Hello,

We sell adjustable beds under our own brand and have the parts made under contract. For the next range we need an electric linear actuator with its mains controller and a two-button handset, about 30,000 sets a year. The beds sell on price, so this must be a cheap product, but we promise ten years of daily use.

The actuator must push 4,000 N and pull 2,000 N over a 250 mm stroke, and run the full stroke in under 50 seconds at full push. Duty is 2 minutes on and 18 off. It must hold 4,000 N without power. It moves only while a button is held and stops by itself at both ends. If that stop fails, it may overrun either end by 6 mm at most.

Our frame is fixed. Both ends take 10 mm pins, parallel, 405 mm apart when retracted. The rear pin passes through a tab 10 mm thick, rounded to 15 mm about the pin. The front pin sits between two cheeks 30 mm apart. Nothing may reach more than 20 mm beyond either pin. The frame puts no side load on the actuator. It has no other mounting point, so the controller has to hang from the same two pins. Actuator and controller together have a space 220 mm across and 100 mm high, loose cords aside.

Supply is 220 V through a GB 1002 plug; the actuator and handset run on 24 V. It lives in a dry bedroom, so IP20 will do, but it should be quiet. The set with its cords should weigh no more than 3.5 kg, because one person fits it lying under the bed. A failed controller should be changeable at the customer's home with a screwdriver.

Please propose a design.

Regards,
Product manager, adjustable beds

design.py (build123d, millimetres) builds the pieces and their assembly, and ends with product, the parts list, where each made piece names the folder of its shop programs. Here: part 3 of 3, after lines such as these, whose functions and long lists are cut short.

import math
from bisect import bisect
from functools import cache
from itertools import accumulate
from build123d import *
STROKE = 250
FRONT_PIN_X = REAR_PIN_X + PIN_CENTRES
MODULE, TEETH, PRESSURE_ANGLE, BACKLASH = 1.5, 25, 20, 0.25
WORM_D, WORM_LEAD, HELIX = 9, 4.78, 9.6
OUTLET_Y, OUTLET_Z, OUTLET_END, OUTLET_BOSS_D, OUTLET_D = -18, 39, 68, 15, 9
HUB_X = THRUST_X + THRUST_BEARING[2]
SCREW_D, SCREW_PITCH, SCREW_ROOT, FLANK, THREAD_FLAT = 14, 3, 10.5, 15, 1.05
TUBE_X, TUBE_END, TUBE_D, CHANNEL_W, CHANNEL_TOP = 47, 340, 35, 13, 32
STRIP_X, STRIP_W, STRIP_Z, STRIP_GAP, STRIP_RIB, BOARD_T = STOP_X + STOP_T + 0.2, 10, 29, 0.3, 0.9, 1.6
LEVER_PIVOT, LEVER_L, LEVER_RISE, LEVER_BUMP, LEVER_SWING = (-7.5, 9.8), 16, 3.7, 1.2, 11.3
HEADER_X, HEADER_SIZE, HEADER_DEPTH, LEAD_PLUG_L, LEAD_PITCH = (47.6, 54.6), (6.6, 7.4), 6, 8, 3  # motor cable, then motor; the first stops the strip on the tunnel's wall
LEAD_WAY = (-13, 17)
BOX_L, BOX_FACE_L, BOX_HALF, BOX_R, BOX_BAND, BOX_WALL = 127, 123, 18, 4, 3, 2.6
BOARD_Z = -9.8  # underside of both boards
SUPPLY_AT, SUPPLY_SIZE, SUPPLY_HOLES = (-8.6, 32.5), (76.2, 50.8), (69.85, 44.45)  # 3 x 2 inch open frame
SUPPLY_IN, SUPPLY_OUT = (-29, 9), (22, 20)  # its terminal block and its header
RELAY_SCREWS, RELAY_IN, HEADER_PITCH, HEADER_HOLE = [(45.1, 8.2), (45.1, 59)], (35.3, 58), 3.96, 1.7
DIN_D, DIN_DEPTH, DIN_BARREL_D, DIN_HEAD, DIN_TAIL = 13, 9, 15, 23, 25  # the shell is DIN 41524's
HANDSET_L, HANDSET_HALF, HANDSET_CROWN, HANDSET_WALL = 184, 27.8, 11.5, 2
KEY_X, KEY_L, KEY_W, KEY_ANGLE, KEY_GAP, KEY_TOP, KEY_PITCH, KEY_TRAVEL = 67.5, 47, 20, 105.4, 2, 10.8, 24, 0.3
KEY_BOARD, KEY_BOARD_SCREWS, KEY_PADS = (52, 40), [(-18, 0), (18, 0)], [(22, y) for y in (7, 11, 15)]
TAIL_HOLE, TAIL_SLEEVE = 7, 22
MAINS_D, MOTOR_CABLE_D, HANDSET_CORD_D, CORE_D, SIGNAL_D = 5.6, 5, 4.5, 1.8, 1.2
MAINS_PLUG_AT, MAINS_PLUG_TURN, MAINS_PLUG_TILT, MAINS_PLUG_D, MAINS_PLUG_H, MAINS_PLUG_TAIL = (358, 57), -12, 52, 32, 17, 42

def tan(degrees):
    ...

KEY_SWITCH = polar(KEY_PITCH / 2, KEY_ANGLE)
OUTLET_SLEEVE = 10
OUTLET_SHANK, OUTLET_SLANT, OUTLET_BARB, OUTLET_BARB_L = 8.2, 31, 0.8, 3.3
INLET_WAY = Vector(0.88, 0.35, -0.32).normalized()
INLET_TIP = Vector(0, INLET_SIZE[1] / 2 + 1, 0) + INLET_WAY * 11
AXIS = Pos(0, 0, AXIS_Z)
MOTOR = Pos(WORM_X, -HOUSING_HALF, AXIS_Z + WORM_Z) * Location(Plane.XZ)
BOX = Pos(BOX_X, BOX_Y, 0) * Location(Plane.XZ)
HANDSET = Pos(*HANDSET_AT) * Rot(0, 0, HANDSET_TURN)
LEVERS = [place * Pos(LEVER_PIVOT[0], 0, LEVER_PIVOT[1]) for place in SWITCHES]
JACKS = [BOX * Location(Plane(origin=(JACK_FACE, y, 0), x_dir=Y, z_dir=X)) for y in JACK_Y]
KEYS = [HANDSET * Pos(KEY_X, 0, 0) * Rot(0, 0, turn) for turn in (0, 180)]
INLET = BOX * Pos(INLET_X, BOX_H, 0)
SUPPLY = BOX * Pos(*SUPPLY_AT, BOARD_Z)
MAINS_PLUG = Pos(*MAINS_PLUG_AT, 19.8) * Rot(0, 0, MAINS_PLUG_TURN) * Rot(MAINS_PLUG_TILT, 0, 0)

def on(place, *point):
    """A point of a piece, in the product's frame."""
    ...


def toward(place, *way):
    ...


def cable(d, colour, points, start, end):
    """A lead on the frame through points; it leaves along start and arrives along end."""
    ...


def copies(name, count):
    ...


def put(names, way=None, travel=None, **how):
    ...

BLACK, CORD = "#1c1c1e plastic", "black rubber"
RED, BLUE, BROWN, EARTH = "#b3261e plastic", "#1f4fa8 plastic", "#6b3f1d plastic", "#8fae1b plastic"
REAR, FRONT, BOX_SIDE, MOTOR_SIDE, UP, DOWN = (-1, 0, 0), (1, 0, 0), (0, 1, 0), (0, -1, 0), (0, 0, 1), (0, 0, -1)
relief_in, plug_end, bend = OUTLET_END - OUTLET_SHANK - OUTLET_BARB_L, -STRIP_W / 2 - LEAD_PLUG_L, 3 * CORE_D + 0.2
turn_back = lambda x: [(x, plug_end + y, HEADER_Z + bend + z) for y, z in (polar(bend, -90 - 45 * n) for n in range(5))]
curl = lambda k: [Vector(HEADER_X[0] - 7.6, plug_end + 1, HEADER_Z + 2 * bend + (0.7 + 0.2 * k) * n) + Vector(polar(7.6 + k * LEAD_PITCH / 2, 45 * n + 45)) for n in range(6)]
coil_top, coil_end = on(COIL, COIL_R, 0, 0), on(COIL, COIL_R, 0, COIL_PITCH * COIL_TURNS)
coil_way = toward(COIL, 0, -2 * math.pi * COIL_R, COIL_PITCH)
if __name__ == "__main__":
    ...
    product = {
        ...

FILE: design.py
        "joints": [
            {"name": "stroke", "type": "slide", "on": "frame", "moves": "rod", "at": on(AXIS, TUBE_END, 0, 0), "axis": FRONT, "range": [0, STROKE]},  # the End switches end it
            {"name": "spindle", "type": "hinge", "on": "frame", "moves": "spindle", "at": on(AXIS, HUB_X, 0, 0), "axis": FRONT},
            {"name": "motor", "type": "hinge", "on": "frame", "moves": "rotor", "at": on(MOTOR, 0, 0, 0), "axis": BOX_SIDE},
            {"name": "rear switch", "type": "hinge", "on": "frame", "moves": "rear lever", "at": on(LEVERS[0], 0, 0, 0), "axis": toward(LEVERS[0], 0, 1, 0), "range": [-LEVER_SWING, 1]},
            {"name": "front switch", "type": "hinge", "on": "frame", "moves": "front lever", "at": on(LEVERS[1], 0, 0, 0), "axis": toward(LEVERS[1], 0, 1, 0), "range": [0, LEVER_SWING + 1]},
            *[{"name": name, "type": "slide", "on": "frame", "moves": name, "at": on(place, *KEY_SWITCH, 0), "axis": UP, "range": [-KEY_TRAVEL, 0]} for name, place in zip(("out key", "in key"), KEYS)],
        ],
        "couples": [
            {"follows": "spindle", "drive": "stroke", "ratio": -360 / SCREW_PITCH, "between": ["Lead screw-1", "Drive nut-1"]},
            {"follows": "motor", "drive": "spindle", "ratio": TEETH, "between": ["Worm shaft-1", "Worm wheel-1"]},
        ],
        "followers": [{"joint": name, "between": [f"Switch lever-{k}", "Drive nut-1"], "toward": -1} for k, name in ((1, "rear switch"), (2, "front switch"))],
        # Motor: 0.055 N m/A, 1 ohm, 0.5 A idle. At 6.5 A it gives 0.33 N m at 3040 rpm (67 %), and the rod moves 6.1 mm/s.
        # 4000 N ask 4.8 N m of the screw (friction 0.11), 0.35 of the brake spring and 0.08 of the bearing; through the worm (25:1, 65 %)
        #   and its bush that is 0.33 N m. Run in (0.09 and 72 %) it takes 5.4 A. From rest at a friction of 0.15 it takes 10.1 A, and has 10.5.
        # The Relay board cuts out at 9.5 A pushing (6000 N) and at 6 A pulling (about 3000 N).
        # Holding 4000 N: the screw locks itself from a friction of 0.075. At 0.05 it returns 0.63 N m, against 0.48 of the wrap spring and
        #   1 of the motor's brushes. So the brake is no switched one
        "drives": [{"joint": "stroke", "by": ["Motor can-1", "Worm shaft-1"], "rated": 4000, "peak": 6000, "speed": 6.1, "brake": True}],
        "tools": [{"on": "Rod-1", "at": on(AXIS, FRONT_PIN_X, 0, 0), "payload_kg": 400}],
        "carries": [{"on": ["Rod-1"], "newtons": 4000, "way": REAR}],  # the bed's pin bears on the rod through both bushes
        # Mains 220 V 180 W: plug, cord, relief, the supply's terminal block (live, earth, neutral); its fuse lies in the live core.
        # 24 V 7 A, 11 A peak: supply, red and blue leads, Power header, the slow 10 A fuse F1 on the Relay board. It is isolated from the mains.
        # Motor: 10 A relays K1 and K2 set its direction, and the transistor Q1 starts it softly and cuts it off; then Motor socket, motor cable,
        #   Lead plug-1, Switch strip, Lead plug-2 and the motor's leads. On the strip the red core runs through both End switches,
        #   each bridged by a diode, and a suppressor lies across the motor. At rest both relays short the motor.
        # Keys: 23 V 15 mA from a diode and reservoir that also feed the controller's 5 V, through fuse F2, the Handset socket and the coiled cord
        #   to each Key switch, and back to the coil of K1 or K2 and to the controller.
        # The brake needs no output. Letting a key go cuts the drive twice, by the relay and by Q1.
        "cables": [
            cable(MAINS_D, CORD, [on(INLET, *INLET_TIP), (55, 50, 91), (89, 66, 85), (116, 78, 62), (146, 94, 38), (182, 105, 27), (216, 111, 23), (244, 143, 14), (272, 165, 6), (292, 170, 4), (305, 154, 4),
                                  (298, 130, 4), (272, 112, 4), (226, 99, 4), (200, 68, 4), (176, 44, 4), (152, 38, 4), (133, 50, 4), (129, 76, 6), (116, 93, 10), (131, 112, 12), (164, 118, 12), (214, 114, 14),
                                  (240, 122, 20), (256, 150, 18), (280, 159, 13), (294, 146, 12), (282, 124, 12), (250, 110, 12), (218, 101, 13), (194, 76, 12), (168, 58, 11), (142, 62, 11), (134, 82, 15),
                                  (150, 102, 20), (182, 108, 19), (212, 104, 21), (236, 110, 28), (250, 133, 27), (268, 138, 22), (273, 120, 21), (252, 103, 20), (222, 92, 21), (192, 86, 19), (164, 72, 18), (146, 80, 8),
                                  (160, 98, 4), (200, 106, 4), (232, 106, 9), (256, 96, 6), (286, 87, 7), on(MAINS_PLUG, -MAINS_PLUG_TAIL, 0, -MAINS_PLUG_H / 2 - 1)], toward(INLET, *INLET_WAY), toward(MAINS_PLUG, 1, 0, 0)),
            *[cable(CORE_D, colour, [on(INLET, 2 * k, -BOX_WALL - 2.2, 0), on(SUPPLY, SUPPLY_IN[0] + 5 * k, SUPPLY_IN[1], 7)], DOWN, DOWN) for k, colour in ((-1, BROWN), (0, EARTH), (1, BLUE))],
            *[cable(CORE_D, colour, [on(SUPPLY, SUPPLY_OUT[0], SUPPLY_OUT[1] + k, 11), on(BOX, (SUPPLY_AT[0] + SUPPLY_OUT[0] + RELAY_IN[0]) / 2, RELAY_IN[1] - 3 + k, 11.5),
                                     on(BOX, RELAY_IN[0], RELAY_IN[1] + k, BOARD_Z + BOARD_T + 12)], MOTOR_SIDE, BOX_SIDE) for k, colour in ((-2, RED), (2, BLUE))],
            cable(MOTOR_CABLE_D, CORD, [on(AXIS, OUTLET_END + OUTLET_SLEEVE, OUTLET_Y, OUTLET_Z), (104, -18, 65), (142, -15, 65), (175, -8, 65), (213, 7, 64), (239, 31, 58), (249, 62, 51), (239, 90, 46),
                                        (205, 108, 43), (172, 104, 43), (151, 89, 43), on(JACKS[0], 0, -DIN_TAIL, DIN_HEAD)], FRONT, MOTOR_SIDE),
            # Both pairs lie over the worm's tunnel in a loop, long enough to plug them in with the motor held off.
            *[cable(CORE_D, colour, [on(AXIS, *p) for p in (*turn_back(HEADER_X[0] + k * LEAD_PITCH / 2), *curl(k), (relief_in - 1.2 * k * tan(OUTLET_SLANT), OUTLET_Y, OUTLET_Z + 1.2 * k))], MOTOR_SIDE, FRONT)
              for colour, k in ((RED, 1), (BLUE, -1))],
            *[cable(CORE_D, colour, [on(AXIS, *p) for p in (*turn_back(HEADER_X[1] + k * LEAD_PITCH / 2), *loop)] + [on(MOTOR, LEAD_WAY[0] - k * LEAD_PITCH / 2, LEAD_WAY[1], 3)], MOTOR_SIDE, MOTOR_SIDE)
              for colour, k, loop in ((BROWN, 1, [(55.5, -1, 35), (47, 8, 35.5), (30, 8, 35.5), (21, -1, 36.5), (20.5, -14, 39.5)]), (BLUE, -1, [(52.6, -1.5, 35), (46, 5.2, 35.5), (30.5, 5.2, 35.5), (23.8, -1.5, 36.5), (23.5, -14, 39.5)]))],
            cable(HANDSET_CORD_D, CORD, [on(JACKS[1], 0, -DIN_TAIL, DIN_HEAD), (144, 86, 28), (139, 107, 29), (124, 131, 20), (97, 151, 9), (65, 159, 2.3), (29, 149, 2.3), (-4, 118, 2.3), (-27, 78, 2.3), (-38, 38, 2.3),
                                         (-45, 4, 2.3), (-62, -20, 2.3), (-82, -46, 2.3), (-88, -83, 2.3), (-81, -138, 2.3), (-64, -193, 2.3), (-51, -240, 2.3), (-26, -265, 5), (37, -273, 13), (104, -260, 19),
                                         (141, -245, 12), (171, -217, 2.3), (190, -177, 2.3), (191, -144, 2.3), (180, -114, 2.3), (160, -106, 2.3), (143, -118, 2.3), (135, -136, 2.3), coil_top], BOX_SIDE, coil_way),
            cable(HANDSET_CORD_D, CORD, [coil_end, (81, -361, 2.3), (80, -340, 2.3), (87, -316, 8), (103, -296, 18.5), (122, -276, 11), (146, -250, 6),
                                         on(HANDSET, HANDSET_L + TAIL_SLEEVE, 0, 0)], coil_way, toward(HANDSET, -1, 0, 0)),
            *[cable(SIGNAL_D, colour, [on(HANDSET, *p) for p in ((HANDSET_L - 8.5, k * 1.4, 0), (140, k * 1.4 + 2, 2), (KEY_X + x + 8, y, 4.5), (KEY_X + x, y, 0))], toward(HANDSET, -1, 0, 0), DOWN)
              for k, (x, y), colour in zip((-1, 0, 1), KEY_PADS, (BLUE, RED, BROWN))],
        ],
        "order": [
            put("Gear housing-1"),
            put("Worm bush-1", MOTOR_SIDE, 60),

            {"group": "spindle", "steps": [
                put("Wheel hub-1"),
                put("Worm wheel-1", FRONT, 20),
                put("Brake spring-1", REAR, 30),
                put("Bearing retainer-1", REAR, 20),
                put(["Thrust bearing outer ring-1", "Thrust bearing inner ring-1"], REAR, 20),
                put("Lead screw-1", FRONT, 60),
                put("Spindle washer-1", REAR, 15),
                put("Lock nut-1", REAR, 15),
                put("Rear clevis-1", REAR, 40)]},  # pliers close the Bearing retainer through the spigot's window
            put("@spindle", REAR, 390),
            put(copies("Clevis screw", 4), REAR, 45),
            put("Tube plug-1", FRONT, 330),
            {"group": "ram", "steps": [put("Drive nut-1"), put("Rod-1", FRONT, 30), put("Lock pin-1", DOWN, 10)]},
            put("@ram", path=[[104 * SCREW_PITCH, 0, 0]], lead=SCREW_PITCH, at=on(AXIS, 0, 0, 0)),
            put("Stop collar-1", FRONT, 50),
            put("Tip guide-1", FRONT, 45),
            put("Tip washer-1", FRONT, 40),
            put("Tip spring washer-1", FRONT, 40),
            put("Tip screw-1", FRONT, 60),
            {"group": "strip", "steps": [
                put("Switch strip-1"),
                put(["End switch-1", "Switch lever-1"], DOWN, 10),
                put(["End switch-2", "Switch lever-2"], DOWN, 10),
                put(copies("Strip header", 2), DOWN, 10),
                put(copies("Insulating tape", 2), UP, 10)]},
            {"group": "tube", "steps": [put("Outer tube-1"), put("@strip", REAR, 300)]},
            put("@tube", FRONT, 350),
            put("Guide cap-1", FRONT, 70),
            put("Rod cap-1", FRONT, 30),
            put("Eye sleeve-1", MOTOR_SIDE, 30),
            put("Pin bush-1", MOTOR_SIDE, 20),
            put("Pin bush-2", BOX_SIDE, 20),
            put("Motor cable relief-1", FRONT, 45),  # its two crimped cores go in first, and are then clicked into Lead plug-1
            put(copies("Lead plug", 2), MOTOR_SIDE, 35),
            put(["Motor can-1", "Worm shaft-1"], path=[[0, -5 * WORM_LEAD, 0], [0, -40, 0]], lead=WORM_LEAD, at=on(MOTOR, 0, 0, 0)),
            put(copies("Tie screw", 2), MOTOR_SIDE, 110),
            put("Motor cover-1", MOTOR_SIDE, 100),
            put(copies("Cover screw", 2), MOTOR_SIDE, 15),
            {"group": "relays", "steps": [put("Relay board-1"), put(["Motor socket-1", "Handset socket-1", "Power header-1"], MOTOR_SIDE, 10)]},
            {"group": "box", "steps": [
                put("Box cover-1"),
                put(["Power supply-1"], MOTOR_SIDE, 20),
                put("@relays", MOTOR_SIDE, 20),
                put(copies("Board screw", 6), MOTOR_SIDE, 35),
                put("Mains cord relief-1", MOTOR_SIDE, 15),
                put("Box base-1", MOTOR_SIDE, 25),
                put(copies("Box screw", 4), MOTOR_SIDE, 30)]},
            put("@box", path=[[100, 0, 0], [0, 50, 0]]),
            put("Clamp screw-1", MOTOR_SIDE, 40),
            put(["Motor plug-1", "Handset plug-1"], FRONT, 15),
            {"group": "keys", "steps": [put("Handset board-1"), put(["Key switch-1", "Key stem-1"], UP, 10), put(["Key switch-2", "Key stem-2"], UP, 10), put(copies("Button", 2), UP, 10)]},
            {"group": "handset", "steps": [
                put("Handset front-1"),
                put("@keys", DOWN, 20),
                put(copies("Key board screw", 2), DOWN, 15),
                put("Handset cord relief-1", DOWN, 15),
                put("Handset back-1", DOWN, 15),
                put(copies("Handset screw", 4), DOWN, 25)]},
            put("@handset", UP, 60),
            put("Cord coil-1", UP, 40),
            put(["Mains plug-1", *copies("Plug blade", 2), "Earth blade-1"], UP, 40),  # plugs, reliefs and coil come moulded on their cords
            put(["Rating label-1", "Test sticker-1"], UP, 30),
        ],
        "show": [
            {"move": {"out key": -KEY_TRAVEL}, "seconds": 0.2},
            {"move": {"stroke": STROKE}, "seconds": 2.6, "steady": True},
            {"move": {"out key": 0}, "seconds": 0.2},
            {"move": {"in key": -KEY_TRAVEL}, "seconds": 0.2},
            {"move": {"stroke": 0}, "seconds": 2.6, "steady": True},
            {"move": {"in key": 0}, "seconds": 0.2},
        ],
        "stands": False,
        "mounted": ["Rear clevis-1"],  # the bed pins the rod's eye too, and the actuator swings on both pins
        "part_of": "adjustable bed",
        # The mass is an estimate: 2.2 kg for the actuator, and 0.6 kg for box, handset and cords.
        "spec": {"grams": 2800, "volts": 220, "watts": 180, "ip": 20,
                 "work": [{"drive": "motor", "by": "motor", "out": "stroke", "travel": STROKE, "newtons": 4000, "rated": 360}],
                 "loads": [{"on": "Rod-1", "newtons": 2000, "way": FRONT, "at": on(AXIS, FRONT_PIN_X, 0, 0)}]},
    }
